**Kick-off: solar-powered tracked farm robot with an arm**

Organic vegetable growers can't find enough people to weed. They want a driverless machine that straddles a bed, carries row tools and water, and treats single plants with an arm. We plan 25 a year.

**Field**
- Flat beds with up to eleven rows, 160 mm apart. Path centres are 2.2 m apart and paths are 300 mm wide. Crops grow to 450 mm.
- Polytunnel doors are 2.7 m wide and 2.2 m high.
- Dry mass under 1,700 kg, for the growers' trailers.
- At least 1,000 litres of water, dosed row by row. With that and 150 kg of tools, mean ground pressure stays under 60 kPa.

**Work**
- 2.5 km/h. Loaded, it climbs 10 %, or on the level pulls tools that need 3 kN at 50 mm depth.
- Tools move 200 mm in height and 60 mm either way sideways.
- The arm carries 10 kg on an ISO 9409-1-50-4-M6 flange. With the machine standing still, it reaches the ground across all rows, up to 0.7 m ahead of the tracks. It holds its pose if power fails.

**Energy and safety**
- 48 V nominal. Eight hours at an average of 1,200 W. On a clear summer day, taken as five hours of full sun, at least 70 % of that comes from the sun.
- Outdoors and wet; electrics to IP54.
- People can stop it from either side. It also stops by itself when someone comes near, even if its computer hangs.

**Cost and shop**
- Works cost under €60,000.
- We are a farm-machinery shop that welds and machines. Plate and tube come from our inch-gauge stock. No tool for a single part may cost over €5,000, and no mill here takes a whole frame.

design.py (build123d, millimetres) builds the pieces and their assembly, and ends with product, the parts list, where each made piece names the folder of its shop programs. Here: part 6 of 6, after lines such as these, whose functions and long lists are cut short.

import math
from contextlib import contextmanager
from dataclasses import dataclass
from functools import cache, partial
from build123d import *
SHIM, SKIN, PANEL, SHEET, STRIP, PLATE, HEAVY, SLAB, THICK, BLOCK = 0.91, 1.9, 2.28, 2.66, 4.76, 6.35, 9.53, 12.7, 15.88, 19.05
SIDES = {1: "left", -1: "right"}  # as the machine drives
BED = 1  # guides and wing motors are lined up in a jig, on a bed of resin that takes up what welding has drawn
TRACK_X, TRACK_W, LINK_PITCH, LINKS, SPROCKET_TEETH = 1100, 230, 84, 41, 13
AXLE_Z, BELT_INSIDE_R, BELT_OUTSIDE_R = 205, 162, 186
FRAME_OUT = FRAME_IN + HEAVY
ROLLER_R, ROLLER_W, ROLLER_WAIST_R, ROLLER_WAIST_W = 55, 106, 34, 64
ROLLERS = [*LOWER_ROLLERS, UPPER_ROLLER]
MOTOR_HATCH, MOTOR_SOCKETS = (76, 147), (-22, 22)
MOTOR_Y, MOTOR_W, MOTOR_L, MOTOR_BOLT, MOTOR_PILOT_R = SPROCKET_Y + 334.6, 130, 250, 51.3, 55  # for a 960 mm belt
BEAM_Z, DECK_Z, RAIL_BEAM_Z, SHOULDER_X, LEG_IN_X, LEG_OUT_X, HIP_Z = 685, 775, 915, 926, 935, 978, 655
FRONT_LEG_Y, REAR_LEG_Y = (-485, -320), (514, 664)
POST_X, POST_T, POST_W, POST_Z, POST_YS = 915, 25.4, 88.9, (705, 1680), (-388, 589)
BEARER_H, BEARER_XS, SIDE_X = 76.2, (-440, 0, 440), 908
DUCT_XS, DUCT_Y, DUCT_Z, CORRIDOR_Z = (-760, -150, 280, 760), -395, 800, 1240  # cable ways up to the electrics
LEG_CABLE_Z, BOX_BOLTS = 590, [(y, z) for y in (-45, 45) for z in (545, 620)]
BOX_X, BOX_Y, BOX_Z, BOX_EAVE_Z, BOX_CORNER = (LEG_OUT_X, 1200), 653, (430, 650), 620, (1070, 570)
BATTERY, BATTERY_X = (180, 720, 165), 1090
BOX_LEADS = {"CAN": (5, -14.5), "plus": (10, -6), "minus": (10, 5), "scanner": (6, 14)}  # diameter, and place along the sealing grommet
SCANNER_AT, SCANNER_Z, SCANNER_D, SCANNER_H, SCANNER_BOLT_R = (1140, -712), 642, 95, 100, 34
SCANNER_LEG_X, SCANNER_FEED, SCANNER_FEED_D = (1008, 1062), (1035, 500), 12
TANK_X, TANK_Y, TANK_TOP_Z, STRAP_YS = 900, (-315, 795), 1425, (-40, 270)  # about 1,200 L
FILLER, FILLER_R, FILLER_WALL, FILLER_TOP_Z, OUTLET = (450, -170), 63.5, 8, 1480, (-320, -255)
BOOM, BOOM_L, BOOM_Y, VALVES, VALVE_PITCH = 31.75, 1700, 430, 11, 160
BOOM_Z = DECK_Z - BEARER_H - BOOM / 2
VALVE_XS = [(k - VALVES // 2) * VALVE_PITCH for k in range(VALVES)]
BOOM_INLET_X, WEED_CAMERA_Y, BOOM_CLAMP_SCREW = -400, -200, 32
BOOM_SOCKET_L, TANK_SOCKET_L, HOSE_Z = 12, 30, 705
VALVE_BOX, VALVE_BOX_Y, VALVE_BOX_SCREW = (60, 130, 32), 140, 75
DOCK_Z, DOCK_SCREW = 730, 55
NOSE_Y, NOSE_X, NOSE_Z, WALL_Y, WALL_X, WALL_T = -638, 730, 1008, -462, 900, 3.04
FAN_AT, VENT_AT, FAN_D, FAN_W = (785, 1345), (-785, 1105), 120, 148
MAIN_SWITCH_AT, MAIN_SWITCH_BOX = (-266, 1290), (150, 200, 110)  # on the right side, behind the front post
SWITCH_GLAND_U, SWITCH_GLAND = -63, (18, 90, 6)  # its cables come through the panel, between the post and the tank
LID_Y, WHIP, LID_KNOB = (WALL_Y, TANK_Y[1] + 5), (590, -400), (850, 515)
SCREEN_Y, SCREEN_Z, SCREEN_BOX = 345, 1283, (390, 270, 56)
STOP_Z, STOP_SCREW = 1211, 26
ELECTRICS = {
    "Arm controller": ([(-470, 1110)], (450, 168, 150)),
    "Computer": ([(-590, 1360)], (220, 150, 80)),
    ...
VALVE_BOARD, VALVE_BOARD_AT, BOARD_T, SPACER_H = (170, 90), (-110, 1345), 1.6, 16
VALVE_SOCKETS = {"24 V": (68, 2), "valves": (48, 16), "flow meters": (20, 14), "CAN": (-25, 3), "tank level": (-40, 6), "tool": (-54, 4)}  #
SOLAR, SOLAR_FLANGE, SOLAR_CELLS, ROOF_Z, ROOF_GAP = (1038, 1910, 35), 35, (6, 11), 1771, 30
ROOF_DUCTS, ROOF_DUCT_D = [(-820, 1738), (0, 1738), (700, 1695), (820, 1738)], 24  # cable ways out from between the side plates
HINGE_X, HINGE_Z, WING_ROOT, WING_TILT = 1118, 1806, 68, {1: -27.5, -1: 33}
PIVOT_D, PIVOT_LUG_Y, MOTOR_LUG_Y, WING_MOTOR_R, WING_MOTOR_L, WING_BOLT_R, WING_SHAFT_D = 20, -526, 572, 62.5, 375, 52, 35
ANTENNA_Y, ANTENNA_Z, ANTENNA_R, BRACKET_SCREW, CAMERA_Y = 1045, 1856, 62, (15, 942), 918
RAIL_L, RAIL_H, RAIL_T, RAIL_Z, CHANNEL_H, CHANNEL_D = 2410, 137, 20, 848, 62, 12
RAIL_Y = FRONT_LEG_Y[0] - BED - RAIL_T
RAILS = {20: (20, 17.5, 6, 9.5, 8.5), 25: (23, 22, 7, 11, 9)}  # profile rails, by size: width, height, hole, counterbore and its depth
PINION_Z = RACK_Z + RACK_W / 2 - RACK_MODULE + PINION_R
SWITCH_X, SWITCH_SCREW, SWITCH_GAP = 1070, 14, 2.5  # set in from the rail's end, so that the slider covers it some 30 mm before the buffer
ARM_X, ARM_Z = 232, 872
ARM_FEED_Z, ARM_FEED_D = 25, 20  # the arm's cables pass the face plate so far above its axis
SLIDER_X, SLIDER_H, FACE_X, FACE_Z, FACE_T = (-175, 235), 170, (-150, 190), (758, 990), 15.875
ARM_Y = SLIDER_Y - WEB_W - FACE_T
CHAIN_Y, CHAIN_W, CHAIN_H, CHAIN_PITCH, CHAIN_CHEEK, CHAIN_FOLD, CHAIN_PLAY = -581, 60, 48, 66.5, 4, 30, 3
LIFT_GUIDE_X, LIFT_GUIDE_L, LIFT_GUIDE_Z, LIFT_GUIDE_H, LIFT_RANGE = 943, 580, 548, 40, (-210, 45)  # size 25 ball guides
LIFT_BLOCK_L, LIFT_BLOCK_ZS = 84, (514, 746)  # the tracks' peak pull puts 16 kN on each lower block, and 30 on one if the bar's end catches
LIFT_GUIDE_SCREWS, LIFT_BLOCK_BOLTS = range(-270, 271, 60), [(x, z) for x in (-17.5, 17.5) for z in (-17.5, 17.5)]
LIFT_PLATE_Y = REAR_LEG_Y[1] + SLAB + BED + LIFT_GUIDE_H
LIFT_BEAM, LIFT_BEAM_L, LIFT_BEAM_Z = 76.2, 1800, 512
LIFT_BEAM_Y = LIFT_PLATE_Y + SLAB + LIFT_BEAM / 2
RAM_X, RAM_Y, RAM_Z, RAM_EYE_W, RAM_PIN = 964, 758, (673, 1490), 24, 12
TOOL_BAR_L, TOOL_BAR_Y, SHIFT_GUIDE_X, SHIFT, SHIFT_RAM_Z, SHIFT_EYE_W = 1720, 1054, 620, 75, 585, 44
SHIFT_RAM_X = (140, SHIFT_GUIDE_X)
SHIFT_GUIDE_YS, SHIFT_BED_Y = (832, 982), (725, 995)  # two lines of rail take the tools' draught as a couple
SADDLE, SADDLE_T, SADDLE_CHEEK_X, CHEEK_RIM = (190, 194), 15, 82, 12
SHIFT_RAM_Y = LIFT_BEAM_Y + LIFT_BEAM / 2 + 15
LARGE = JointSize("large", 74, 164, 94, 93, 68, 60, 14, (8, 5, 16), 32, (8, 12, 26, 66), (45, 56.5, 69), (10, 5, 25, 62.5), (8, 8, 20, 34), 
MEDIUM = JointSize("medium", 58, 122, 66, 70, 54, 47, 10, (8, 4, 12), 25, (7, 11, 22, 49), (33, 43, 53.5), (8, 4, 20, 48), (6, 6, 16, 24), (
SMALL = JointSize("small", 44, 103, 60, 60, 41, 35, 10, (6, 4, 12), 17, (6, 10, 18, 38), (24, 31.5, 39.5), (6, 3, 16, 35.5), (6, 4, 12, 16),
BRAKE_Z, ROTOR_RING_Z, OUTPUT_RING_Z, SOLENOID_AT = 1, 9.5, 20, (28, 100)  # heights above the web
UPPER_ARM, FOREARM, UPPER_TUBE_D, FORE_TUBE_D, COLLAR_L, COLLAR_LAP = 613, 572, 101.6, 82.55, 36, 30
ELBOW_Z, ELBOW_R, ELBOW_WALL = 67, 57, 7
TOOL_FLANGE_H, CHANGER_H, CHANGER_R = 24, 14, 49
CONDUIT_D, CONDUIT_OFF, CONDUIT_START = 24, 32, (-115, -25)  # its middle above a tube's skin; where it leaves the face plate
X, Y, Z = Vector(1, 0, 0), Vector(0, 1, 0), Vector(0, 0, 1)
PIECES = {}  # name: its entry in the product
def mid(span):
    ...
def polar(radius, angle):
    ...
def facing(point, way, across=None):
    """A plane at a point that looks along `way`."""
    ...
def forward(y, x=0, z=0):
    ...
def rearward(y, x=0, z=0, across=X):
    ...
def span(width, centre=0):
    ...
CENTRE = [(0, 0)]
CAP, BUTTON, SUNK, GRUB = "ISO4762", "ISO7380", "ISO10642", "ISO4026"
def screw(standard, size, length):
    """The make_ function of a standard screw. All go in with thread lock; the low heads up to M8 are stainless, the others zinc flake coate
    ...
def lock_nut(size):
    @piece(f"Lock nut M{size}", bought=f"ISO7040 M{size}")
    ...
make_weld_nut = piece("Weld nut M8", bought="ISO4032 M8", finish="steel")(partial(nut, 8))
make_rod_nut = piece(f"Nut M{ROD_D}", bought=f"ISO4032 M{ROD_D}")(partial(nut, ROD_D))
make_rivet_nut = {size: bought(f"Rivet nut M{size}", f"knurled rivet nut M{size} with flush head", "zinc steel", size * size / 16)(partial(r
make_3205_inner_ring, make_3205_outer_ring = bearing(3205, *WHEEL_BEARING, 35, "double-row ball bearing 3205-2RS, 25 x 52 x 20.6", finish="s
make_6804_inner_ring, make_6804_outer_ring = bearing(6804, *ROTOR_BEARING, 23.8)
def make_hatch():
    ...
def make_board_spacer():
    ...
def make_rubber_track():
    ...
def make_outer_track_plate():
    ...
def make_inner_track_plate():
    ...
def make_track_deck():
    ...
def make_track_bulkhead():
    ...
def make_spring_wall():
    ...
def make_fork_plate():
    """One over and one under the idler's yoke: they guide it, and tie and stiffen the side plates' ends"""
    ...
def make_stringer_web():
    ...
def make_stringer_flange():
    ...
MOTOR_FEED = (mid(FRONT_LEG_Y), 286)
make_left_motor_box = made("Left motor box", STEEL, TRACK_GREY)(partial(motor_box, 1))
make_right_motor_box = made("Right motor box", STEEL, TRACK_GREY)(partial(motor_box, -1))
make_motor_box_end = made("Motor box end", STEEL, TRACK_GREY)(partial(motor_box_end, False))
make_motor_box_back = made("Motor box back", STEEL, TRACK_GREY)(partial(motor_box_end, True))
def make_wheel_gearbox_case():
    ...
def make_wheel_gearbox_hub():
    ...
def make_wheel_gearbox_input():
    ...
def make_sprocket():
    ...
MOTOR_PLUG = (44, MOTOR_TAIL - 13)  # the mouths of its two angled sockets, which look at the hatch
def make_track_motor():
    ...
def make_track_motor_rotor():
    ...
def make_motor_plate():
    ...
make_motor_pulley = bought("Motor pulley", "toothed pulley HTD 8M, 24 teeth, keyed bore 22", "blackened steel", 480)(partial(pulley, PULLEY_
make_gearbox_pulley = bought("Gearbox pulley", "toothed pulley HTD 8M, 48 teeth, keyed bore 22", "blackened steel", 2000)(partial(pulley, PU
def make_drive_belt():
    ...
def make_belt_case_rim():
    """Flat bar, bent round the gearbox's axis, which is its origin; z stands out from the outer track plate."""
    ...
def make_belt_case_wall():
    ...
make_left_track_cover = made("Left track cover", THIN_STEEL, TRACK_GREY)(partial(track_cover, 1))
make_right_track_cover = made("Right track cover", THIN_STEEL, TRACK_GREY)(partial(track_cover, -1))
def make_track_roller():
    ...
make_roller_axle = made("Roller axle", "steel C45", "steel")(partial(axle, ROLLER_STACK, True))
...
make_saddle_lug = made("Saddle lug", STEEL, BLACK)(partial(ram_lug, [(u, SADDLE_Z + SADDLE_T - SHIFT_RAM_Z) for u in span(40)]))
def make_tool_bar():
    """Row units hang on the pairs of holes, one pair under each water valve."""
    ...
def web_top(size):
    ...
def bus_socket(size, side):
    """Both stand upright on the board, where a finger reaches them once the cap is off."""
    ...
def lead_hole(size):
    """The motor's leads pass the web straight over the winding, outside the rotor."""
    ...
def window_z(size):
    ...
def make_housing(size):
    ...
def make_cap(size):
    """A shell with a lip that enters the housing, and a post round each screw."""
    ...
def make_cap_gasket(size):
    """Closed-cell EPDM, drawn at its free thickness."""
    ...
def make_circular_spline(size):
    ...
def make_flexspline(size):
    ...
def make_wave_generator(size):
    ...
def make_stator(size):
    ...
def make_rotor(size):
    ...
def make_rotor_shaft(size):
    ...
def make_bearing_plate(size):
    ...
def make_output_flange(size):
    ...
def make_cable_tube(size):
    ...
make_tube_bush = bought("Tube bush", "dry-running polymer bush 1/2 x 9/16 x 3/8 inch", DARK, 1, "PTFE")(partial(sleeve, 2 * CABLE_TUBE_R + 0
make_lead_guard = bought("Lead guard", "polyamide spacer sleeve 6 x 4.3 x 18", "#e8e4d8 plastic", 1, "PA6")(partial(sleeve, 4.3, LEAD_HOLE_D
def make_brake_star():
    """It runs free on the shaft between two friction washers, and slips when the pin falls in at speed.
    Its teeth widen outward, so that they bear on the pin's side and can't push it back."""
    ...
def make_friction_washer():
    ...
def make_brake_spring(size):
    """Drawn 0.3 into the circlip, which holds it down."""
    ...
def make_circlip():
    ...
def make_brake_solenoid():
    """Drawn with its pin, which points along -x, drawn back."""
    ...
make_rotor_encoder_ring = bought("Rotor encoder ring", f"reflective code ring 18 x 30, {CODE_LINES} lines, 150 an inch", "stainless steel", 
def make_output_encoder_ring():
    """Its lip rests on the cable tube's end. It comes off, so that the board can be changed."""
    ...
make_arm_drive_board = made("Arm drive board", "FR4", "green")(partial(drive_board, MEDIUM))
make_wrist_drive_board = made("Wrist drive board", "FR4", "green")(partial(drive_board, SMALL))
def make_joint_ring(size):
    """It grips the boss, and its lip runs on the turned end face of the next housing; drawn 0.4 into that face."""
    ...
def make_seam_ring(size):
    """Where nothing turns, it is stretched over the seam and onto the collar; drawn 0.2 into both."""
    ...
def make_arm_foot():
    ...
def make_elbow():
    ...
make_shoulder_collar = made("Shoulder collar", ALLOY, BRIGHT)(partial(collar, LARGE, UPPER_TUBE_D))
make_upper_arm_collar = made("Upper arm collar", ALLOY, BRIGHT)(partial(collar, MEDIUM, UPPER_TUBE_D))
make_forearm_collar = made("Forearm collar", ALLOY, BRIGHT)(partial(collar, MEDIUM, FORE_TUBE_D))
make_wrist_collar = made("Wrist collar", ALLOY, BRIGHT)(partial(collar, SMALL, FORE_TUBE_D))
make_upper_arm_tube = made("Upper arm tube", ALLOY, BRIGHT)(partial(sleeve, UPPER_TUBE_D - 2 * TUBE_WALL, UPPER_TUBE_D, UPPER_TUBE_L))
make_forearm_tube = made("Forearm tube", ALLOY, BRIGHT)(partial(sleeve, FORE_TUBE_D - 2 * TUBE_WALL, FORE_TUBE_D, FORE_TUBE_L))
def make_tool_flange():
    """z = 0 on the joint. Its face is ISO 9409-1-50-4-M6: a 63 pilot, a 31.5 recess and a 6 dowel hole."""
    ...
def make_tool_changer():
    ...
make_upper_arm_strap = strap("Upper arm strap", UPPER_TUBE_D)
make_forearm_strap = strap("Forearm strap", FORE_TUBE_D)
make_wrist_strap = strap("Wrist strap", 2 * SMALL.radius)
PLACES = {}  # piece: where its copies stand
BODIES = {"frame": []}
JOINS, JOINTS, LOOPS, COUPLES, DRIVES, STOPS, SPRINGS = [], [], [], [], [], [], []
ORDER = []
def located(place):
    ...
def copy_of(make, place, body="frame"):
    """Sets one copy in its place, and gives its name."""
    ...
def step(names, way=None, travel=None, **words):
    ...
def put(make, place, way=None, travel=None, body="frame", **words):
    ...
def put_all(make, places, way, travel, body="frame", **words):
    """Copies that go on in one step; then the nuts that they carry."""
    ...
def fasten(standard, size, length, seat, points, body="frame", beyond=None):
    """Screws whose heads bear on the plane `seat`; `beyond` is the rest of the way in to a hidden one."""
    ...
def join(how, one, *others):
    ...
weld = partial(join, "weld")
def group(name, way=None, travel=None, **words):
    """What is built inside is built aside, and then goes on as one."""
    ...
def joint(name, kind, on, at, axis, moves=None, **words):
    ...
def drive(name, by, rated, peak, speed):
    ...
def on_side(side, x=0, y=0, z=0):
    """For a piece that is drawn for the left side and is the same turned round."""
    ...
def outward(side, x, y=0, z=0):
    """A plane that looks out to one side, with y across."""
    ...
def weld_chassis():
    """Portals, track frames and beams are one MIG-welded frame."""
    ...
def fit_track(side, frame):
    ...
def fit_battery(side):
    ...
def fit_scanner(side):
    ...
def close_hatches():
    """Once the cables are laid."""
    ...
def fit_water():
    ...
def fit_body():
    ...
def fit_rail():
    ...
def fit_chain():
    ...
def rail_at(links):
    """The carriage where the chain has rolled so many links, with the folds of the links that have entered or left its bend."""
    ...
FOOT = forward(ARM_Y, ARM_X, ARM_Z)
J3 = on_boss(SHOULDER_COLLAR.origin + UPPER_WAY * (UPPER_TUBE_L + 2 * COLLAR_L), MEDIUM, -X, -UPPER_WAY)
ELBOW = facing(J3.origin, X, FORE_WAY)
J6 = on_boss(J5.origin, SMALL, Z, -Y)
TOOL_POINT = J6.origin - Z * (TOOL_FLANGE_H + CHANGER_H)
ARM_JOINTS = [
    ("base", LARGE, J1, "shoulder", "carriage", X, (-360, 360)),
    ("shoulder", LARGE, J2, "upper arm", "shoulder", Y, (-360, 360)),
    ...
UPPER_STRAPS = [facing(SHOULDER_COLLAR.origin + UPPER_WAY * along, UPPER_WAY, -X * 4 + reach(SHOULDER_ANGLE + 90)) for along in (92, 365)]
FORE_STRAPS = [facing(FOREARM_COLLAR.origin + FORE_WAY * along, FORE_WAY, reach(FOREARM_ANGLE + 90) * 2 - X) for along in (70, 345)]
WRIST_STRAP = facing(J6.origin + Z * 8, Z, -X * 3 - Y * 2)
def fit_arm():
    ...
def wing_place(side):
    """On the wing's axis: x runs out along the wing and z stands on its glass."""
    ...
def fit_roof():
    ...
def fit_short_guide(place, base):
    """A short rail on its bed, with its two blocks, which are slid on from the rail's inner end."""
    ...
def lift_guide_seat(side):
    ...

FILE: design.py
def fit_lift():
    for number, side in enumerate(SIDES, 1):
        join("glue", f"Guide bar-{number}", put(make_lift_guide_bed, lift_guide_seat(side).offset(SLAB), in_place="poured"))
        place = lift_guide_seat(side).offset(SLAB + BED)
        put(make_lift_guide_rail, place, Y, 30)
        fasten(CAP, 6, 25, place.offset(RAILS[25][1] - RAILS[25][4]), [(x, 0) for x in LIFT_GUIDE_SCREWS], beyond=Y * 30)
        for z in LIFT_BLOCK_ZS[::-1]:  # slid on from below
            put(make_lift_guide_block, place.location * Pos(z - LIFT_GUIDE_Z, 0), -Z, z - LIFT_GUIDE_Z + (LIFT_GUIDE_L + LIFT_BLOCK_L) / 2 + 5, "lift")
    lug_x, eye_y, beds = RAM_X - (RAM_EYE_W + SLAB) / 2, (SHIFT_EYE_W + SLAB) / 2, {}
    with group("lift beam", Y, 150):
        beam = put(make_lift_beam, Pos(0, LIFT_BEAM_Y, LIFT_BEAM_Z), body="lift")
        for side, make in zip(SIDES, (make_lift_upright, make_floating_upright)):
            plate = put(make, on_side(side, LIFT_GUIDE_X, LIFT_PLATE_Y + SLAB / 2), -Y, 20, "lift")
            rib = put(make_upright_rib, Pos(side * (LIFT_BEAM_L + HEAVY) / 2, 0, 0), X * side, 20, "lift")
            weld(rib, beam, plate)
            weld(plate, beam, put(make_lift_lug, Pos(side * lug_x, RAM_Y, RAM_Z[0]), Y, 20, "lift"))
            beds[side] = put(make_shift_bed, Pos(side * SHIFT_GUIDE_X, 0, LIFT_BEAM_FOOT_Z), -Z, 20, "lift")
        weld(beam, *beds.values(), put(make_shift_lug, Pos(SHIFT_RAM_X[0], SHIFT_RAM_Y - eye_y, SHIFT_RAM_Z) * Rot(0, 0, 90), Z, 20, "lift"))
    bolts = {side: [(side * LIFT_GUIDE_X + x, -z) for x, z in UPRIGHT_BOLTS] for side in SIDES}
    fasten(CAP, 6, 20, rearward(LIFT_PLATE_Y + SLAB), bolts[1], "lift")
    put_all(make_float_bush, [rearward(LIFT_PLATE_Y).location * Pos(*bolt) for bolt in bolts[-1]], Y, 20, "lift")
    fasten(CAP, 6, 25, rearward(LIFT_PLATE_Y + FLOAT_BUSH_L), bolts[-1], "lift")
    for side in SIDES:
        ends = [facing((side * RAM_X, RAM_Y, z), Z, Y * side) for z in RAM_Z]
        by = step([copy_of(make_lift_actuator, ends[1]), copy_of(make_lift_actuator_rod, ends[0], "lift")], X * side, 100)
        for z, length, body in ((RAM_Z[0], 40, "lift"), (RAM_Z[1], 50, "frame")):  # the balls in its eyes are bolted tight
            fasten(CAP, RAM_PIN, length, outward(side, RAM_X + RAM_EYE_W / 2, RAM_Y, z), CENTRE, body)
        for y in SHIFT_GUIDE_YS:
            fit_short_guide(facing((side * SHIFT_GUIDE_X, y, LIFT_BEAM_FOOT_Z), Z, X * side), beds[side])
    joint("lift", "slide", "frame", [0, LIFT_PLATE_Y, mid(LIFT_BLOCK_ZS)], Z, range=LIFT_RANGE)
    drive("lift", by, 4000, 6000, 25)  # the two actuators run in step and share it; one is named
    STOPS.extend({"joint": "lift", "at": at, "between": by[::-1]} for at in LIFT_RANGE)
    fit_tool_bar(eye_y)


def fit_tool_bar(eye_y):
    seats, saddles = {side: Pos(side * SHIFT_GUIDE_X, mid(SHIFT_GUIDE_YS), SADDLE_Z) for side in SIDES}, {}
    with group("tool bar", Z, 100):
        bar = put(make_tool_bar, Pos(0, TOOL_BAR_Y, LIFT_BEAM_Z), body="tool bar")
        for side in SIDES:
            cheeks = [put(make_saddle_cheek, Pos(side * x, 0, 0), X * side, TOOL_BAR_L / 2 + 20 - x, "tool bar") for x in span(2 * SADDLE_CHEEK_X, SHIFT_GUIDE_X)]
            saddles[side] = put(make_saddle, seats[side], -Z, 60, "tool bar")
            weld(bar, *cheeks)
            weld(saddles[side], *cheeks)
        weld(saddles[1], put(make_saddle_lug, Pos(SHIFT_RAM_X[1], SHIFT_RAM_Y + eye_y, SHIFT_RAM_Z) * Rot(0, 0, 90), Z, 20, "tool bar"))
    for seat in seats.values():
        fasten(CAP, 5, 20, seat * Pos(0, 0, SADDLE_T), SADDLE_BOLTS, "tool bar", Z * 100)
    ends = [facing((x, SHIFT_RAM_Y, SHIFT_RAM_Z), -X, Z) for x in SHIFT_RAM_X]
    by = step([copy_of(make_shift_actuator, ends[0], "lift"), copy_of(make_shift_actuator_rod, ends[1], "tool bar")], Z, 80)
    fasten(CAP, RAM_PIN, 60, rearward(SHIFT_RAM_Y + SHIFT_EYE_W / 2, SHIFT_RAM_X[0], SHIFT_RAM_Z), CENTRE, "lift")
    fasten(CAP, RAM_PIN, 60, forward(SHIFT_RAM_Y - SHIFT_EYE_W / 2, SHIFT_RAM_X[1], SHIFT_RAM_Z), CENTRE, "tool bar")
    joint("shift", "slide", "lift", [0, mid(SHIFT_GUIDE_YS), SADDLE_Z], X, "tool bar", range=[-SHIFT, SHIFT])
    drive("shift", by, 1500, 2000, 40)
    STOPS.extend({"joint": "shift", "at": at, "between": by[::-1]} for at in (-SHIFT, SHIFT))


def put_together():
    frames = weld_chassis()
    for side in SIDES:
        fit_track(side, frames[side])
        fit_battery(side)
    fit_water()
    fit_rail()
    fit_chain()
    fit_body()
    fit_roof()
    fit_lift()
    fit_arm()
    for side in SIDES:
        fit_scanner(side)
    lay_cables()
    close_hatches()


def copies(make):
    return [place * make() for place in PLACES[make.piece]]


# ---------------------------------------------------------------- cables

CABLES = []
POLES = ((-1, "#b02020 rubber"), (1, "black rubber"))
lanes = {}  # duct: the last lane taken in it, counted from 0


def cable(d, *corners, finish="black rubber", bend=3.5):
    """A cable through corners that are rounded at `bend` diameters: (x, y, z) on the frame, or (body, point)."""
    stops = [(c[0], Vector(c[1])) if isinstance(tuple(c)[0], str) else ("frame", Vector(c)) for c in corners]
    legs = [b[1] - a[1] for a, b in zip(stops, stops[1:])]
    ways = [leg.normalized() for leg in legs]
    wants = [0, *(bend * d * math.tan(math.radians(a.get_angle(b)) / 2) for a, b in zip(ways, ways[1:])), 0]
    share = [min(1, 0.96 * leg.length / max(a + b, 1e-6)) for leg, a, b in zip(legs, wants, wants[1:])]
    through = [[*stops[0], ways[0]]]
    for k, (body, point) in enumerate(stops[1:-1], 1):
        reach = wants[k] * min(share[k - 1 : k + 1])
        through += [[body, point - ways[k - 1] * reach, ways[k - 1]], [body, point + ways[k] * reach, ways[k]]] if reach > 0.5 else [[body, point, ways[k]]]
    CABLES.append({"d": d, "finish": finish, "through": [*through, [*stops[-1], ways[-1]]]})


def on(body, place, *points):
    return [(body, (located(place) * Pos(*point)).position) for point in points]


def socket(unit, hand=1, copy=0):
    """From one of a unit's two sockets, or from one of the valve board's, to the corridor between the two rows."""
    if unit in VALVE_SOCKETS:
        x, y, z = VALVE_BOARD_AT[0] + VALVE_SOCKETS[unit][0], WALL_Y - SPACER_H - 5, VALVE_BOARD_AT[1] - VALVE_BOARD[1] / 2
    else:
        places, (width, height, _) = ELECTRICS[unit]
        (x, z), y = places[copy], WALL_Y - 25
        x, z = x + hand * width / 4, z + math.copysign(height / 2 + 8, CORRIDOR_Z - z)
    return [(x, y, z), (x, y, CORRIDOR_Z)]


def next_lane(duct):
    """The next free place in a grommet."""
    lanes[duct] = lanes.get(duct, -1) + 1
    return polar(4 * math.sqrt(lanes[duct]), 137.5 * lanes[duct])


def through_wall(duct, *plug):
    """From a socket to the back of the wall."""
    u, v = next_lane(duct)
    start, (x, y, z) = socket(*plug)
    return [start, (x, y, z + v), (DUCT_XS[duct] + u, y, z + v), (DUCT_XS[duct] + u, DUCT_Y + v, z + v)]


def to_portal(duct, *plug):
    """From a socket down into the front portal's beam."""
    way = through_wall(duct, *plug)
    return [*way, (*way[-1][:2], DUCT_Z + way[-1][1] - DUCT_Y)]


def to_hip(side, lane):
    """Along the beam to the hip, under the post's pad."""
    y = mid(FRONT_LEG_Y) + lane
    return [(side * 840, y, 705), (side * 895, y, 680)]


def to_leg(side, lane, *plug):
    return [*to_portal(3 if side > 0 else 0, *plug), *to_hip(side, lane)]


def from_switch(v):
    """From one of the main switch's glands into the gap behind the wall."""
    y, z = MAIN_SWITCH_AT[0] + SWITCH_GLAND_U, MAIN_SWITCH_AT[1] + v
    return [(SWITCH_GLAND[2] - SIDE_X - PANEL, y, z), (DUCT_XS[0] - 50, y, z)]


def into_box(side, lead, *plug):
    """To a battery box's grommet, by a drip loop in the leg that hangs below it. The plus leads come from the main switch."""
    d, lane = BOX_LEADS[lead]
    y, back, low = mid(FRONT_LEG_Y) + lane, 6.3 * d, LEG_CABLE_Z - 7.6 * d - lane
    if plug:
        start = to_leg(side, lane - back, *plug)
    else:
        u, v = next_lane(0)
        start = [*from_switch(7 * side - 28), *((DUCT_XS[0] + u, DUCT_Y + v, z) for z in (CORRIDOR_Z - 100, DUCT_Z + v)), *to_hip(side, lane - back)]
    return [*start, (side * 958, y - back, 640), (side * 958, y - back, low), (side * 945, y, low), (side * 945, y, LEG_CABLE_Z)]


def to_roof(side, lane, y, *plug):
    """On up the front post, and between the roof's side plates to y."""
    x, post_y = side * (POST_X + POST_T / 2), POST_YS[0] + lane
    return [*to_leg(side, post_y - mid(FRONT_LEG_Y), *plug), (x, post_y, 680), (x, post_y, 1700 + lane / 2), (x, y, 1700 + lane / 2)]


def to_rear(lane, *plug, rise=0):
    """On under the tank."""
    x, z = BOOM_FEED[0] + lane, BOOM_FEED[1] + rise
    return [*to_portal(2, *plug)[:-1], (x, DUCT_Y, z), (x, FRONT_LEG_Y[1] + 60, z)]


def to_carriage(lane, *plug):
    """On through the energy chain, and level above the carriage's webs."""
    (x, z), y = CHAIN_FEED, CHAIN_Y + lane
    links = [(f"link {k}", (place * Pos(0, lane)).position) for k, place in enumerate(PLACES["Chain link"], 1)]
    turn = [(CHAIN_MOVING_X, y, CHAIN_TOP_Z), (ARM_X - 125, y, CHAIN_TOP_Z)]
    return [*to_portal(1, *plug)[:-1], (x - lane / 2, DUCT_Y, z), (x - lane / 2, y, z), (x + 70, y, CHAIN_Z), *links, *on("carriage", Pos(), *turn)]

def lay_supply():
    pairs = [  # 25 mm2 are 10 across, 10 mm2 are 7
        (7, ("Main fuse", 1), ("Converter", -1)),
        *((10, ("Fuse box", -1), plug) for plug in (("Track inverter", -1), ("Track inverter", 1, 1))),
        *((7, ("Fuse box", 1), plug) for plug in (("Arm controller", 1), ("Rail servo drive", -1))),
    ]
    for d, start, end in pairs:
        for way, colour in POLES:
            cable(d, *(Vector(point) + Y * way * d / 2 for point in socket(*start) + socket(*end)[::-1]), finish=colour)
    for start, end in ((("Main fuse", -1), ("Contactor", -1, 1)), (("Contactor", 1, 1), ("Contactor", -1)), (("Contactor", 1), ("Fuse box", -1))):
        cable(14, *socket(*start), *socket(*end)[::-1], finish=POLES[0][1])  # 70 mm2
    cable(14, *socket("Main fuse", 1), *socket("Fuse box", 1)[::-1])
    cable(7, *socket("Solar charger", -1), *socket("Main fuse", 1)[::-1])
    for d, plug, gland in ((14, ("Main fuse", -1), 0), (7, ("Main fuse", 1), 20), (7, ("Solar charger", -1), 34)):
        cable(d, *through_wall(0, *plug), *from_switch(gland)[::-1], finish=POLES[0][1])
    links = [  # each with several cores
        (8, ("Converter", 1), ("Branch fuse box", -1)),
        *((6, ("Branch fuse box", 1), plug) for plug in (("Computer", 1), ("Safety controller", -1), ("24 V",))),
        *((4, ("Safety controller", 1), plug) for plug in (("Contactor", 1), ("Contactor", 1, 1), ("Arm controller", -1), ("Computer", 1))),
        *((4, ("Safety controller", 1), plug) for plug in (("Track inverter", 1), ("Track inverter", -1, 1), ("Rail servo drive", 1))),  # safe stop, two channels each
        *((5, ("Computer", -1), plug) for plug in (("Arm controller", -1), ("Track inverter", 1), ("Track inverter", -1, 1), ("Rail servo drive", 1), ("CAN",))),
    ]
    for d, start, end in links:
        cable(d, *socket(*start), *socket(*end)[::-1])
    for side in SIDES:
        for lead, plug in (("plus", ()), ("minus", ("Main fuse", side)), ("CAN", ("Computer", side))):
            d, lane = BOX_LEADS[lead]
            end = (side * (BATTERY_X + 1.5 * lane), -BATTERY[1] / 2 - 14, BOX_Z[0] + 128)
            inside = [(side * 1020, mid(FRONT_LEG_Y) + lane, LEG_CABLE_Z), (end[0], -440 + lane, LEG_CABLE_Z - 15), end]
            cable(d, *into_box(side, lead, *plug), *inside, finish=POLES[lead != "plus"][1], bend=3)
        for k, d in enumerate((8, 8, 8, 6)):  # three phases; brake and encoder
            lane, (u, v) = 24 + 9 * k, polar(6, 90 * k)
            y, hole = mid(FRONT_LEG_Y) + lane, mid(FRONT_LEG_Y) + u
            leg = [(side * 957, y, 620), (side * 957, y, 490), (side * 870, y, 385), (side * 860, hole, MOTOR_FEED[1] + v)]
            x, z, turn = side * (TRACK_X + FRAME_OUT + MOTOR_PLUG[1] + u), AXLE_Z + MOTOR_SOCKETS[k < 3] + v, MOTOR_Y + 150 + v  # the loop lets its plug be drawn
            box = [(x, hole, MOTOR_FEED[1] + v), (x, turn, MOTOR_FEED[1] + v), (x, turn, z), (x, MOTOR_Y + MOTOR_PLUG[0], z)]
            cable(d, *to_leg(side, lane, "Track inverter", side, side < 0), *leg, *box)
    for way, colour in POLES:
        x, z = BOOM_FEED[0] + 4 * way, BOOM_FEED[1] - 12
        cable(7, *to_rear(4 * way, "Solar charger", -1, rise=-12), (x, REAR_LEG_Y[1] + 35, z), (x - 120, REAR_LEG_Y[1] + 35, DOCK_Z + 12 * way), (DOCK_SCREW + 30, REAR_LEG_Y[1] + 14, DOCK_Z + 12 * way), (DOCK_SCREW - 10, REAR_LEG_Y[1] + 14, DOCK_Z + 12 * way), finish=colour)


def lay_roof_cables():
    for side in SIDES:
        x, ((front, z), (middle, _), (motor, motor_z), (rear, _)) = side * (POST_X + POST_T / 2), ROOF_DUCTS
        junction_z = LAMINATE_Z - 14
        cable(6, *to_roof(side, -12, -25 * side, "Solar charger", 1), (x, -25 * side, ROOF_Z + junction_z - 12))
        # The wing's twin lead hangs slack along the hinge tube, and winds half round it as the wing folds
        lead_y, lead_z = -400 * side, junction_z - SOLAR[2]
        wing = on(f"{SIDES[side]} wing", wing_place(side), (0, lead_y / 2, -85), (20, lead_y, -SOLAR[2] - 12), (WING_ROOT + 45, lead_y, -SOLAR[2] - 12), (WING_ROOT + 75, lead_y, lead_z), (WING_ROOT + 75, -25, lead_z), (WING_MID_U + JUNCTION_XS[0] - 47, -25, lead_z))
        cable(6, *to_roof(side, -6, middle - 50, "Solar charger", 1), (x, middle, z), (side * 1010, middle, z), (side * 1060, middle - 50, z - 25), *wing)
        cable(7, *to_roof(side, 0, motor - 50, "Rail servo drive", 1), (x, motor, motor_z), (side * HINGE_X, motor, motor_z), (side * HINGE_X, motor, HINGE_Z - WING_MOTOR_R))
        cable(7, *to_roof(side, 6, RAM_Y, "Rail servo drive", 1), (x, RAM_Y, 1600), (side * (RAM_X + 70), RAM_Y, 1540), (side * (RAM_X + 70), RAM_Y, RAM_Z[1] - 27))
        end, y = side, (rear if side > 0 else front)
        to_middle = lambda lane: [*to_roof(side, lane, y - 50 * end, "Computer", -1), (x, y, z), (x - 70 * side, y, z), (x - 140 * side, end * 900, z + lane / 2)]
        cable(5, *to_middle(12), (side * 90, end * 900, z + 6), (side * 90, end * 898, BEAM_UNDER_Z - 35), (side * 52, end * 905, BEAM_UNDER_Z - 35))
        cable(5, *to_middle(-1), (side * 31, end * 900, z), *((side * 31, end * u, v) for u, v in ((895, BEAM_UNDER_Z - 4), (970, BEAM_UNDER_Z - 4), (1003, 1775), (1003, ANTENNA_Z - 25), (ANTENNA_Y, ANTENNA_Z - 15), (ANTENNA_Y, ANTENNA_Z + 14))))
    x = POST_X + POST_T / 2
    cable(4, *to_roof(1, 9, POST_YS[1], "Safety controller", 1), (x, POST_YS[1], STOP_Z), (POST_X + POST_T + 18, POST_YS[1], STOP_Z))
    cable(4, *to_roof(-1, 3, 0, "Safety controller", 1)[:-2], (-x, POST_YS[0], STOP_Z), (-POST_X - POST_T - 18, POST_YS[0], STOP_Z))


def lay_body_cables():
    gap = (TANK_X + SIDE_X) / 2 + 1
    by_tank = [(x, SCREEN_Y - back, SCREEN_Z) for x, back in ((gap, 55), (gap - 2.5, 35), (gap - 2.5, 5))]  # past the grommet's lip
    cable(5, *through_wall(3, "Computer", 1), (gap, DUCT_Y, SCREEN_Z), *by_tank, (SIDE_X + PANEL + SCREEN_BOX[2] - 34, SCREEN_Y + 20, SCREEN_Z))
    cable(4, *through_wall(2, "Computer", 1), (*WHIP, 1300), lid_plane(*WHIP).from_local_coords((0, 0, -11)))
    for side in SIDES:
        cable(3, *socket("Branch fuse box", 1), (side * 750, WALL_Y - 25, CORRIDOR_Z), (side * 790, WALL_Y - 62, CORRIDOR_Z), *on("frame", facet(side), (0, 0, -40), (0, 0, 0)))
        x, y, z = side * SWITCH_X, mid(FRONT_LEG_Y), RAIL_Z
        hip = [(side * 945, y - 40, 680), (side * 950, y - 40, z), (side * 1000, RAIL_Y + 40, z)]
        cable(3, *to_leg(side, -40, "Safety controller", 1), *hip, (x, RAIL_Y + 40, z), (x, RAIL_Y + CHANNEL_D, z))
        (x, z), (d, lane) = SCANNER_FEED, BOX_LEADS["scanner"]
        inside = [(side * 1002, mid(FRONT_LEG_Y) + lane, LEG_CABLE_Z), (side * 1002, mid(FRONT_LEG_Y) + lane - 40 * side, LEG_CABLE_Z + 18)]
        out = on("frame", on_side(side), (1002, -480, LEG_CABLE_Z + 18), (x, -560, z), (x, SCANNER_AT[1], z), (*SCANNER_AT, z + 50), (*SCANNER_AT, SCANNER_Z - 16))
        cable(d, *into_box(side, "scanner", "Safety controller", -1), *inside, *out)
    cable(3, *socket("Branch fuse box", -1), (FAN_AT[0], WALL_Y - 25, CORRIDOR_Z), (FAN_AT[0], WALL_Y - 25, FAN_AT[1] - FAN_D / 2))
    under = DECK_Z - BEARER_H
    cable(5, *to_rear(-16, "Computer", 1), (BOOM_FEED[0] - 16, WEED_CAMERA_Y, under - 12), (30, WEED_CAMERA_Y, under - 12))
    cable(4, *to_rear(-9, "tank level"), (BOOM_FEED[0] - 9, OUTLET[1], under - 8), (OUTLET[0] + 60, OUTLET[1], under - 8), (OUTLET[0] + 21, OUTLET[1], HOSE_Z))
    for lane, name in ((-1, "valves"), (1, "flow meters")):
        y = VALVE_BOX_Y - 40 - 10 * lane
        cable(8, *to_rear(4.5 * lane, name, rise=4), (BOOM_FEED[0] + 4.5 * lane, y, BOOM_FEED[1] + 4), (100, y, BOOM_Z), (VALVE_BOX[0] / 2, y, BOOM_Z))
    coil_y = BOOM_Y - BOOM / 2 - BOOM_SOCKET_L - 78
    for x in VALVE_XS:
        out = (x * 5 / VALVE_PITCH, VALVE_BOX_Y + VALVE_BOX[1] / 2, BOOM_Z - 8)
        trunk = [(out[0], coil_y - 50, BOOM_Z - 18), (x, coil_y - 50, BOOM_Z - 18)] if x else []
        cable(4, out, *trunk, (x, coil_y - 20, BOOM_Z), (x, coil_y, BOOM_Z))
    y = SHIFT_RAM_Y - 60
    loop = [(BOOM_FEED[0] + 12, y, BOOM_FEED[1]), *on("lift", Pos(), (850, y, 690), (850, y, LIFT_BEAM_TOP_Z + 6), (SHIFT_RAM_X[0] + 200, y, LIFT_BEAM_TOP_Z + 6), (SHIFT_RAM_X[0] + 180, y, SHIFT_RAM_Z), (SHIFT_RAM_X[0] + 140, y, SHIFT_RAM_Z))]
    cable(7, *to_rear(12, "Rail servo drive", 1), *loop)
    x, y = OUTLET
    cable(25, (x, y + 60, HOSE_Z), (x, y + 100, HOSE_Z), (x, y + 170, BOOM_Z), (BOOM_INLET_X, 180, BOOM_Z), (BOOM_INLET_X, BOOM_Y - BOOM / 2 - BOOM_SOCKET_L - 37, BOOM_Z))  # water hose


def bus_ends(number, lane):
    """From a joint's board out through its side boss, and out through its cable tube. The leads' crimped contacts are threaded first, and then latched into their plugs."""
    _, size, plane, body, output_body, *_ = ARM_JOINTS[number]
    board, window, pocket = web_top(size) + SPACER_H + BOARD_T, window_z(size), (size.radius + size.boss_x) / 2 + 2
    drawn = SMALL if size is SMALL else MEDIUM
    (near, _), (x, y), edge = bus_socket(drawn, "boss"), bus_socket(drawn, "tube"), size.board_r + 1
    by_boss = on(body, plane, (near, lane, board + 4), (near, lane, board + 21), (edge, lane, board + 21), (edge, lane, window), (pocket, lane, window), (pocket, lane, size.boss_z), (size.boss_x + 6, lane, size.boss_z))
    by_tube = on(body, plane, (x, y + lane, board + 4), (x, y + lane, board + 19), (0, lane, board + 21), (0, lane, 20)) + on(output_body, plane, (0, 0, -12))
    return by_boss, by_tube


def lay_arm_cables():
    feed_z, axis_y = ARM_Z + ARM_FEED_Z, ARM_Y - 12
    for lane, colour in ((-2, "#b02020 rubber"), (2, "black rubber")):  # flat pairs: 48 V, and the bus
        ends = [bus_ends(number, lane) for number in range(6)]
        foot = on("carriage", Pos(), (ARM_X - 125, CHAIN_Y + lane, feed_z), (ARM_X, CHAIN_Y + lane, feed_z), (ARM_X, axis_y, feed_z), (ARM_X, axis_y - 14, ARM_Z))
        cable(3, *to_carriage(lane, "Arm controller", 1), *foot, *ends[0][1][-2::-1], finish=colour)
        cable(3, *ends[0][0], *ends[1][1][-2::-1], finish=colour)
        cable(3, *ends[1][0], *ends[2][0][::-1], finish=colour)
        cable(3, *ends[2][1], *on("forearm", ELBOW, (0, 0, ELBOW_Z)), *ends[3][0][::-1], finish=colour)
        for number in (3, 4):
            cable(3, *ends[number][1][:-1], *ends[number + 1][0][::-1], finish=colour)
        cable(3, *ends[5][1], ("tool flange", J6.origin - Z * TOOL_FLANGE_H), finish=colour)
    for _, size, plane, body, *_ in ARM_JOINTS:
        board, coil = web_top(size) + SPACER_H, polar(*SOLENOID_AT)
        cable(4, *on(body, plane, (*lead_hole(size), size.motor_z[1]), (*lead_hole(size), board)))
        cable(2, *on(body, plane, (*coil, web_top(size) + 11), (*coil, board)))
    motor_y = CHAIN_Y + 14
    cable(8, *to_carriage(14, "Rail servo drive", -1), *on("carriage", Pos(), (ARM_X - 125, motor_y, feed_z), (ARM_X + 120, motor_y, feed_z), (ARM_X + 160, motor_y, RAIL_Z + PINION_Z + 30)))
    start, y = (ARM_X + CONDUIT_START[0], ARM_Z + CONDUIT_START[1]), CHAIN_Y - 14
    cable(10, *to_carriage(-14, "tool"), *on("carriage", Pos(), (start[0], CHAIN_Y + 14, start[1] + 40), (start[0], y, start[1]), (start[0], ARM_Y + FACE_T, start[1])))
    # The conduit slides in the straps' eyes. While it is on, the controller keeps each joint within its slack
    round_foot = [(*polar(116, angle), 30) for angle in range(230, 470, 30)]
    eyes = lambda body, straps, d, ways: [p for strap in straps for p in on(body, strap, *((d / 2 + CONDUIT_OFF, 0, way) for way in ways))]
    cable(
        CONDUIT_D,
        *on("carriage", FOOT, (*CONDUIT_START, -FACE_T), (*CONDUIT_START, 30), *round_foot),
        *on("shoulder", FOOT, (-90, 112, 75), (-235, 95, 135)),
        *eyes("upper arm", UPPER_STRAPS, UPPER_TUBE_D, (-30, 30)),
        *on("upper arm", Pos(J3.origin), (-120, 60, 55)),
        *on("forearm", Pos(J3.origin), (-10, -45, 100), (40, -88, 10)),
        *eyes("forearm", FORE_STRAPS, FORE_TUBE_D, (-20, 10, 50)),
        *eyes("wrist 2", [WRIST_STRAP], 2 * SMALL.radius, (135, 30, -6)),
        finish="#202124 plastic",
    )


def lay_cables():
    lay_supply()
    lay_roof_cables()
    lay_body_cables()
    lay_arm_cables()


if __name__ == "__main__":
    put_together()
    assembly = Compound(children=[
        *copies(make_front_portal_face),  # Front portal face
        *copies(make_weld_nut),  # Weld nut M8
        *copies(make_front_inner_flange),  # Front inner flange
        *copies(make_front_outer_flange),  # Front outer flange
        *copies(make_front_post_pad),  # Front post pad
        *copies(make_front_portal_top),  # Front portal top
        *copies(make_front_portal_back),  # Front portal back
        *copies(make_inner_track_plate),  # Inner track plate
        *copies(make_track_bulkhead),  # Track bulkhead
        *copies(make_spring_wall),  # Spring wall
        *copies(make_track_deck),  # Track deck
        *copies(make_fork_plate),  # Fork plate
        *copies(make_outer_track_plate),  # Outer track plate
        *copies(make_belt_case_rim),  # Belt case rim
        *copies(make_belt_case_wall),  # Belt case wall
        *copies(make_left_motor_box),  # Left motor box
        *copies(make_motor_box_end),  # Motor box end
        *copies(make_motor_box_back),  # Motor box back
        *copies(make_stringer_flange),  # Stringer flange
        *copies(make_stringer_web),  # Stringer web
        *copies(make_right_motor_box),  # Right motor box
        *copies(make_tank_bearer),  # Tank bearer
        *copies(make_rivet_nut[8]),  # Rivet nut M8
        *copies(make_middle_bearer),  # Middle bearer
        *copies(make_rivet_nut[5]),  # Rivet nut M5
        *copies(make_side_beam),  # Side beam
        *copies(make_rear_portal_plate),  # Rear portal plate
        *copies(make_rear_inner_flange),  # Rear inner flange
        *copies(make_rear_foot_flange),  # Rear foot flange
        *copies(make_rear_outer_flange),  # Rear outer flange
        *copies(make_rear_post_pad),  # Rear post pad
        *copies(make_rear_portal_top),  # Rear portal top
        *copies(make_skirt_bracket),  # Skirt bracket
        *copies(make_guide_bar),  # Guide bar
        *copies(make_rivet_nut[6]),  # Rivet nut M6
        *copies(make_portal_grommet),  # Portal grommet
        *copies(make_feed_grommet),  # Feed grommet
        *copies(make_battery_grommet),  # Battery grommet
        *copies(make_spring_seat),  # Spring seat
        *copies(make_recoil_stop),  # Recoil stop
        *copies(make_recoil_spring),  # Recoil spring
        *copies(make_yoke_back),  # Yoke back
        *copies(make_tension_rod),  # Tension rod
        *copies(make_rod_nut),  # Nut M20
        *copies(make_yoke_leg),  # Yoke leg
        *copies(make_idler_wheel),  # Idler wheel
        *copies(make_idler_hub),  # Idler hub
        *copies(make_idler_axle),  # Idler axle
        *copies(make_3205_inner_ring),  # Bearing 3205 inner ring
        *copies(make_3205_outer_ring),  # Bearing 3205 outer ring
        *copies(make_seal_sleeve),  # Seal sleeve
        *copies(make_mud_seal),  # Mud seal
        *copies(make_track_roller),  # Track roller
        *copies(make_roller_axle),  # Roller axle
        *copies(make_axle_shim),  # Axle shim
        *copies(make_axle_washer),  # Axle washer
        *copies(make_wheel_gearbox_case),  # Wheel gearbox case
        *copies(make_wheel_gearbox_hub),  # Wheel gearbox hub
        *copies(make_wheel_gearbox_input),  # Wheel gearbox input
        *copies(make_sprocket),  # Sprocket
        *copies(make_gearbox_pulley),  # Gearbox pulley
        *copies(make_track_motor),  # Track motor
        *copies(make_track_motor_rotor),  # Track motor rotor
        *copies(make_motor_plate),  # Motor plate
        *copies(make_motor_pulley),  # Motor pulley
        *copies(make_drive_belt),  # Drive belt
        *copies(make_rubber_track),  # Rubber track
        *copies(make_left_track_cover),  # Left track cover
        *copies(make_left_battery_box),  # Left battery box
        *copies(make_battery_floor),  # Battery floor
        *copies(make_corner_seal),  # Corner seal
        *copies(make_scanner_grommet),  # Scanner grommet
        *copies(make_box_vent),  # Box vent
        *copies(make_battery),  # Battery
        *copies(make_battery_cover),  # Battery cover
        *copies(make_battery_seal),  # Battery seal
        *copies(make_cover_latch),  # Cover latch
        *copies(make_right_track_cover),  # Right track cover
        *copies(make_right_battery_box),  # Right battery box
        *copies(make_boom),  # Boom
        *copies(make_boom_end),  # Boom end
        *copies(make_valve_socket),  # Valve socket
        *copies(make_inlet_socket),  # Inlet socket
        *copies(make_water_valve),  # Water valve
        *copies(make_hose_tail),  # Hose tail
        *copies(make_hose_clip),  # Hose clip
        *copies(make_boom_clamp),  # Boom clamp
        *copies(make_weed_camera),  # Weed camera
        *copies(make_valve_junction_box),  # Valve junction box
        *copies(make_tank_floor),  # Tank floor
        *copies(make_tank_cleat),  # Tank cleat
        *copies(make_tank_socket),  # Tank socket
        *copies(make_tank_baffle),  # Tank baffle
        *copies(make_tank_cross_baffle),  # Tank cross baffle
        *copies(make_tank_side),  # Tank side
        *copies(make_tank_end),  # Tank end
        *copies(make_tank_top),  # Tank top
        *copies(make_filler_neck),  # Filler neck
        *copies(make_tank_strap),  # Tank strap
        *copies(make_stop_cock),  # Stop cock
        *copies(make_stop_cock_handle),  # Stop cock handle
        *copies(make_rail_bed),  # Rail bed
        *copies(make_rail_profile),  # Rail profile
        *copies(make_guide_rail),  # Guide rail
        *copies(make_rack),  # Rack
        *copies(make_chain_tray),  # Chain tray
        *copies(make_slider_plate),  # Slider plate
        *copies(make_guide_block),  # Guide block
        *copies(make_rail_motor),  # Rail motor
        *copies(make_rail_motor_shaft),  # Rail motor shaft
        *copies(make_pinion_guard),  # Pinion guard
        *copies(make_pinion),  # Pinion
        *copies(make_carriage_web),  # Carriage web
        *copies(make_face_plate),  # Face plate
        *copies(make_foot_dowel),  # Dowel 8x24
        *copies(make_arm_grommet),  # Arm grommet
        *copies(make_chain_foot),  # Chain foot
        *copies(make_end_buffer),  # End buffer
        *copies(make_limit_switch),  # Limit switch
        *copies(make_rail_end_cap),  # Rail end cap
        *copies(make_chain_hood),  # Chain hood
        *copies(make_chain_fixed_end),  # Chain fixed end
        *copies(make_chain_link),  # Chain link
        *copies(make_chain_moving_end),  # Chain moving end
        *copies(make_electrics_wall),  # Electrics wall
        *copies(make_rivet_nut[4]),  # Rivet nut M4
        *copies(make_wall_stay),  # Wall stay
        *copies(make_air_divider),  # Air divider
        *copies(make_divider_seal),  # Divider seal
        *copies(make_bay_seal),  # Bay seal
        *copies(make_filter_fan),  # Filter fan
        *copies(make_exhaust_filter),  # Exhaust filter
        *copies(make_wall_grommet),  # Wall grommet
        *copies(make_main_switch),  # Main switch
        *copies(make_main_switch_handle),  # Main switch handle
        *copies(make_arm_controller),  # Arm controller
        *copies(make_computer),  # Computer
        *copies(make_safety_controller),  # Safety controller
        *copies(make_track_inverter),  # Track inverter
        *copies(make_rail_servo_drive),  # Rail servo drive
        *copies(make_solar_charger),  # Solar charger
        *copies(make_converter),  # Converter
        *copies(make_contactor),  # Contactor
        *copies(make_main_fuse),  # Main fuse
        *copies(make_fuse_box),  # Fuse box
        *copies(make_branch_fuse_box),  # Branch fuse box
        *copies(make_board_spacer),  # Board spacer
        *copies(make_valve_board),  # Valve board
        *copies(make_dock_contacts),  # Dock contacts
        *copies(make_front_cover),  # Front cover
        *copies(make_front_cover_top),  # Front cover top

        *copies(make_front_cover_floor),  # Front cover floor
        *copies(make_marker_lamp),  # Marker lamp
        *copies(make_screen_housing),  # Screen housing
        *copies(make_screen_bezel),  # Screen bezel
        *copies(make_screen_glass),  # Screen glass
        *copies(make_left_side_panel),  # Left side panel
        *copies(make_screen_grommet),  # Screen grommet
        *copies(make_right_side_panel),  # Right side panel
        *copies(make_skirt),  # Skirt
        *copies(make_body_lid),  # Body lid
        *copies(make_lid_rib),  # Lid rib
        *copies(make_whip_antenna),  # Whip antenna
        *copies(make_lid_knob),  # Lid knob
        *copies(make_filler_cap),  # Filler cap
        *copies(make_filler_seal),  # Filler seal
        *copies(make_roof_post),  # Roof post
        *copies(make_post_sleeve),  # Post sleeve
        *copies(make_post_grommet),  # Post grommet
        *copies(make_stop_button_post),  # Stop button post
        *copies(make_lift_mast),  # Lift mast
        *copies(make_stop_button_box),  # Stop button box
        *copies(make_emergency_stop_button),  # Emergency stop button
        *copies(make_roof_beam),  # Roof beam
        *copies(make_panel_seat),  # Panel seat
        *copies(make_seat_gusset),  # Seat gusset
        *copies(make_roof_side_plate),  # Roof side plate
        *copies(make_roof_end_beam),  # Roof end beam
        *copies(make_beam_sleeve),  # Beam sleeve
        *copies(make_pivot_lug),  # Pivot lug
        *copies(make_pivot_cap),  # Pivot cap
        *copies(make_torque_tube),  # Torque tube
        *copies(make_motor_lug),  # Motor lug
        *copies(make_post_shim),  # Post shim
        *copies(make_roof_grommet),  # Roof grommet
        *copies(make_solar_panel_frame),  # Solar panel frame
        *copies(make_solar_cells),  # Solar cells
        *copies(make_junction_box),  # Junction box
        *copies(make_antenna_bracket),  # Antenna bracket
        *copies(make_stereo_camera),  # Stereo camera
        *copies(make_antenna_base),  # Antenna base
        *copies(make_antenna_dome),  # Antenna dome
        *copies(make_antenna_bolt),  # Antenna bolt
        *copies(make_pivot_bearing),  # Pivot bearing
        *copies(make_wing_tube),  # Wing tube
        *copies(make_wing_pivot),  # Wing pivot
        *copies(make_wing_hub),  # Wing hub
        *copies(make_wing_cheek),  # Wing cheek
        *copies(make_wing_arm),  # Wing arm
        *copies(make_wing_motor_bed),  # Wing motor bed
        *copies(make_wing_motor),  # Wing motor
        *copies(make_wing_motor_shaft),  # Wing motor shaft
        *copies(make_wing_knuckle),  # Wing knuckle
        *copies(make_lift_guide_bed),  # Lift guide bed
        *copies(make_lift_guide_rail),  # Lift guide rail
        *copies(make_lift_guide_block),  # Lift guide block
        *copies(make_guide_bed),  # Guide bed
        *copies(make_short_guide_rail),  # Short guide rail
        *copies(make_lift_beam),  # Lift beam
        *copies(make_lift_upright),  # Lift upright
        *copies(make_upright_rib),  # Upright rib
        *copies(make_lift_lug),  # Lift lug
        *copies(make_shift_bed),  # Shift bed
        *copies(make_floating_upright),  # Floating upright
        *copies(make_shift_lug),  # Shift lug
        *copies(make_float_bush),  # Float bush
        *copies(make_lift_actuator),  # Lift actuator
        *copies(make_lift_actuator_rod),  # Lift actuator rod
        *copies(make_tool_bar),  # Tool bar
        *copies(make_saddle_cheek),  # Saddle cheek
        *copies(make_saddle),  # Saddle
        *copies(make_saddle_lug),  # Saddle lug
        *copies(make_shift_actuator),  # Shift actuator
        *copies(make_shift_actuator_rod),  # Shift actuator rod
        *copies(make_arm_foot),  # Arm foot
        *copies(make_housing[LARGE]),  # Large housing
        *copies(make_6804_inner_ring),  # Bearing 6804 inner ring
        *copies(make_6804_outer_ring),  # Bearing 6804 outer ring
        *copies(make_lead_guard),  # Lead guard
        *copies(make_stator[LARGE]),  # Large stator
        *copies(make_bearing_plate[LARGE]),  # Large bearing plate
        *copies(make_rotor_shaft[LARGE]),  # Large rotor shaft
        *copies(make_rotor[LARGE]),  # Large rotor
        *copies(make_tube_bush),  # Tube bush
        *copies(make_wave_generator[LARGE]),  # Wave generator 32
        *copies(make_circular_spline[LARGE]),  # Circular spline 32
        *copies(make_flexspline[LARGE]),  # Flexspline 32
        *copies(make_output_flange[LARGE]),  # Large output flange
        *copies(make_cable_tube[LARGE]),  # Large cable tube
        *copies(make_friction_washer),  # Friction washer
        *copies(make_brake_star),  # Brake star
        *copies(make_brake_spring[LARGE]),  # Large brake spring
        *copies(make_circlip),  # Circlip
        *copies(make_rotor_encoder_ring),  # Rotor encoder ring
        *copies(make_brake_solenoid),  # Brake solenoid
        *copies(make_arm_drive_board),  # Arm drive board
        *copies(make_output_encoder_ring),  # Output encoder ring
        *copies(make_cap_gasket[LARGE]),  # Large cap gasket
        *copies(make_cap[LARGE]),  # Large cap
        *copies(make_joint_ring[LARGE]),  # Large joint ring
        *copies(make_seam_ring[LARGE]),  # Large seam ring
        *copies(make_upper_arm_tube),  # Upper arm tube
        *copies(make_upper_arm_strap),  # Upper arm strap
        *copies(make_shoulder_collar),  # Shoulder collar
        *copies(make_upper_arm_collar),  # Upper arm collar
        *copies(make_housing[MEDIUM]),  # Medium housing
        *copies(make_stator[MEDIUM]),  # Medium stator
        *copies(make_bearing_plate[MEDIUM]),  # Medium bearing plate
        *copies(make_rotor_shaft[MEDIUM]),  # Medium rotor shaft
        *copies(make_rotor[MEDIUM]),  # Medium rotor
        *copies(make_wave_generator[MEDIUM]),  # Wave generator 25
        *copies(make_circular_spline[MEDIUM]),  # Circular spline 25
        *copies(make_flexspline[MEDIUM]),  # Flexspline 25
        *copies(make_output_flange[MEDIUM]),  # Medium output flange
        *copies(make_cable_tube[MEDIUM]),  # Medium cable tube
        *copies(make_brake_spring[MEDIUM]),  # Medium brake spring
        *copies(make_cap_gasket[MEDIUM]),  # Medium cap gasket
        *copies(make_cap[MEDIUM]),  # Medium cap
        *copies(make_joint_ring[MEDIUM]),  # Medium joint ring
        *copies(make_seam_ring[MEDIUM]),  # Medium seam ring
        *copies(make_elbow),  # Elbow
        *copies(make_forearm_tube),  # Forearm tube
        *copies(make_forearm_strap),  # Forearm strap
        *copies(make_forearm_collar),  # Forearm collar
        *copies(make_wrist_collar),  # Wrist collar
        *copies(make_housing[SMALL]),  # Small housing
        *copies(make_stator[SMALL]),  # Small stator
        *copies(make_bearing_plate[SMALL]),  # Small bearing plate
        *copies(make_rotor_shaft[SMALL]),  # Small rotor shaft
        *copies(make_rotor[SMALL]),  # Small rotor
        *copies(make_wave_generator[SMALL]),  # Wave generator 17
        *copies(make_circular_spline[SMALL]),  # Circular spline 17
        *copies(make_flexspline[SMALL]),  # Flexspline 17
        *copies(make_output_flange[SMALL]),  # Small output flange
        *copies(make_cable_tube[SMALL]),  # Small cable tube
        *copies(make_brake_spring[SMALL]),  # Small brake spring
        *copies(make_wrist_drive_board),  # Wrist drive board
        *copies(make_cap_gasket[SMALL]),  # Small cap gasket
        *copies(make_cap[SMALL]),  # Small cap
        *copies(make_joint_ring[SMALL]),  # Small joint ring
        *copies(make_seam_ring[SMALL]),  # Small seam ring
        *copies(make_wrist_strap),  # Wrist strap
        *copies(make_tool_flange),  # Tool flange
        *copies(make_tool_dowel),  # Dowel 6x12
        *copies(make_tool_changer),  # Tool changer
        *copies(make_scanner_bracket),  # Scanner bracket
        *copies(make_safety_scanner),  # Safety scanner
        *copies(make_hatch),  # Hatch
        *copies(screw(BUTTON, 3, 6)),  # Button screw M3x6 A2 thread lock
        *copies(screw(BUTTON, 4, 8)),  # Button screw M4x8 A2 thread lock
        *copies(screw(BUTTON, 4, 12)),  # Button screw M4x12 A2 thread lock
        *copies(screw(BUTTON, 5, 12)),  # Button screw M5x12 A2 thread lock
        *copies(screw(BUTTON, 5, 16)),  # Button screw M5x16 A2 thread lock
        *copies(screw(BUTTON, 6, 10)),  # Button screw M6x10 A2 thread lock
        *copies(screw(BUTTON, 6, 12)),  # Button screw M6x12 A2 thread lock
        *copies(screw(BUTTON, 6, 16)),  # Button screw M6x16 A2 thread lock
        *copies(screw(BUTTON, 8, 16)),  # Button screw M8x16 A2 thread lock
        *copies(screw(BUTTON, 8, 50)),  # Button screw M8x50 A2 thread lock
        *copies(screw(BUTTON, 8, 65)),  # Button screw M8x65 A2 thread lock
        *copies(screw(BUTTON, 10, 25)),  # Button screw M10x25 10.9 thread lock
        *copies(screw(BUTTON, 10, 40)),  # Button screw M10x40 10.9 thread lock
        *copies(screw(CAP, 3, 8)),  # Cap screw M3x8 10.9 thread lock
        *copies(screw(CAP, 3, 16)),  # Cap screw M3x16 10.9 thread lock
        *copies(screw(CAP, 3, 35)),  # Cap screw M3x35 10.9 thread lock
        *copies(screw(CAP, 4, 12)),  # Cap screw M4x12 10.9 thread lock
        *copies(screw(CAP, 4, 16)),  # Cap screw M4x16 10.9 thread lock
        *copies(screw(CAP, 4, 20)),  # Cap screw M4x20 10.9 thread lock
        *copies(screw(CAP, 4, 50)),  # Cap screw M4x50 10.9 thread lock
        *copies(screw(CAP, 5, 16)),  # Cap screw M5x16 10.9 thread lock
        *copies(screw(CAP, 5, 20)),  # Cap screw M5x20 10.9 thread lock
        *copies(screw(CAP, 5, 25)),  # Cap screw M5x25 10.9 thread lock
        *copies(screw(CAP, 6, 16)),  # Cap screw M6x16 10.9 thread lock
        *copies(screw(CAP, 6, 20)),  # Cap screw M6x20 10.9 thread lock
        *copies(screw(CAP, 6, 25)),  # Cap screw M6x25 10.9 thread lock
        *copies(screw(CAP, 8, 20)),  # Cap screw M8x20 10.9 thread lock
        *copies(screw(CAP, 8, 25)),  # Cap screw M8x25 10.9 thread lock
        *copies(screw(CAP, 8, 30)),  # Cap screw M8x30 10.9 thread lock
        *copies(screw(CAP, 10, 25)),  # Cap screw M10x25 10.9 thread lock
        *copies(screw(CAP, 10, 35)),  # Cap screw M10x35 10.9 thread lock
        *copies(screw(CAP, 12, 40)),  # Cap screw M12x40 10.9 thread lock
        *copies(screw(CAP, 12, 50)),  # Cap screw M12x50 10.9 thread lock
        *copies(screw(CAP, 12, 60)),  # Cap screw M12x60 10.9 thread lock
        *copies(screw(SUNK, 4, 12)),  # Countersunk screw M4x12 A2 thread lock
        *copies(screw(SUNK, 5, 16)),  # Countersunk screw M5x16 A2 thread lock
        *copies(screw(SUNK, 5, 18)),  # Countersunk screw M5x18 A2 thread lock
        *copies(screw(SUNK, 8, 20)),  # Countersunk screw M8x20 A2 thread lock
        *copies(screw(SUNK, 8, 30)),  # Countersunk screw M8x30 A2 thread lock
        *copies(screw(SUNK, 8, 35)),  # Countersunk screw M8x35 A2 thread lock
        *copies(screw(SUNK, 10, 35)),  # Countersunk screw M10x35 10.9 thread lock
        *copies(screw(GRUB, 3, 4)),  # Set screw M3x4 45H thread lock
        *copies(screw(GRUB, 5, 6)),  # Set screw M5x6 45H thread lock
        *copies(screw(GRUB, 6, 12)),  # Set screw M6x12 45H thread lock
        *copies(lock_nut(8)),  # Lock nut M8
        *copies(lock_nut(20)),  # Lock nut M20
    ])

    spread = {f"{name} wing": -WING_TILT[side] for side, name in SIDES.items()}
    run = 700
    rolling = {"roll": run, **{f"{name} roller {k}": math.degrees(run / ROLLER_R) for name in SIDES.values() for k in range(1, len(ROLLERS) + 1)}}
    product = {
        "name": "Roboton Farmer, solar-powered tracked farm robot with arm",
        "yearly": 25,

        "pieces": PIECES,
        "bodies": BODIES,
        "joins": JOINS,
        "joints": JOINTS,
        "loops": LOOPS,
        "couples": COUPLES,
        "drives": DRIVES,
        "stops": STOPS,
        "springs": SPRINGS,
        "rolls": {"along": -Y, "wheels": [[f"{name} track", f"Sprocket-{k}"] for k, name in enumerate(SIDES.values(), 1)]},
        "tools": [{"on": "Tool changer-1", "at": TOOL_POINT, "payload_kg": 10}],
        # Rails
        #   51.2 V battery: two 100 Ah packs with a 125 A breaker each, then the main switch's first pole and a 250 A fuse.
        #     The solar charger feeds it at up to 32 A through the second pole, from four 410 W panels, each at 41 V on a fused
        #     input of its own (flat twin leads), or from the dock contacts. The main switch, turned and padlocked from outside,
        #     leaves all rails dead, and nothing draws on the packs.
        #   51.2 V drives: the battery through two contactors in series, 250 A, and the fuse box; the safety controller holds both in.
        #   24 V: converter, 20 A, ahead of the contactors, through the branch fuse box: computer and screen 7.5 A, valve board 5 A,
        #     safety controller and scanners 3 A, each lamp and the filter fan 2 A.
        # Loads and inputs
        #   Track motors, 65 A, 130 A peak: a track inverter each; three 16 mm2 cores, and a cable for brake and encoder, down the front leg.
        #   Rail motor, 10 A: servo drive; one cable with brake and encoder cores, through the energy chain.
        #   Wing motors, lift actuators, 5 A each: servo drive; up the front posts and between the roof's side plates.
        #   Shift actuator, 3 A: servo drive; under the tank, with a loop for the lift.
        #   Arm, 25 A peak: arm controller; a 48 V pair and a bus pair through the chain and each cable tube, from board to board.
        #   Each arm motor, brake solenoid and pair of encoders: the drive board under its cap; the tool changer ends the bus.
        #   Eleven valves with flow meters, 0.25 A each, through their junction box; level sensor; the tool's line in the conduit: valve board.
        #   Stereo cameras, weed camera (Ethernet), antennas (coaxial), screen and the packs' CAN: computer, which has no fan.
        #   Safety controller, 12 of 16 inputs: two stop buttons and two scanners (two channels each; the scanners' through the battery
        #     boxes), two limit switches, the contactors' two mirror contacts. 10 of 12 outputs: two channels each to the safe stop inputs
        #     of both track inverters, the servo drive and the arm controller, which brake at once without the computer, and the two
        #     contactors, which drop after 0.5 s; all brakes close, and the arm's slip if it still moves.
        "cables": CABLES,
        "order": ORDER,
        "show": [
            {"move": {**rolling, **spread, "lift": -150, "shoulder": 15, "elbow": -15}, "seconds": 1.8},
            *({"move": {**rail_at(k), "shift": 15 * k, "base": 4 * k, "wrist 2": 4 * k}, "seconds": 0.3, "steady": True} for k in range(1, 5)),
            {"move": {"shoulder": -37, "elbow": 22, "wrist 1": -15}, "seconds": 1.2},
            {"move": {"wrist 3": 180}, "seconds": 0.8},
            {"move": {"shoulder": 5, "elbow": 10, "wrist 1": 15, "base": 0, "wrist 2": 0, "lift": 0, "shift": 0}, "seconds": 1.2},
        ],
        "carries": [{"on": ["Tank floor-1"], "newtons": 11800}],
        "spec": {
            "grams": 1500000,
            "volts": 48,
            "watts": 1200,
            "run_hours": 8,
            "ip": 54,
            "use": "vehicle, outdoor, wet",
            "flows": [{"of": "water", "bar": 0.1, "in": [*OUTLET, DECK_Z + 5], "out": [0, BOOM_Y - BOOM / 2 - BOOM_SOCKET_L - 26, BOOM_Z - 33], "bore": 5}],  # by gravity, 0.075 bar at most; each valve doses by its flow meter
        },
    }
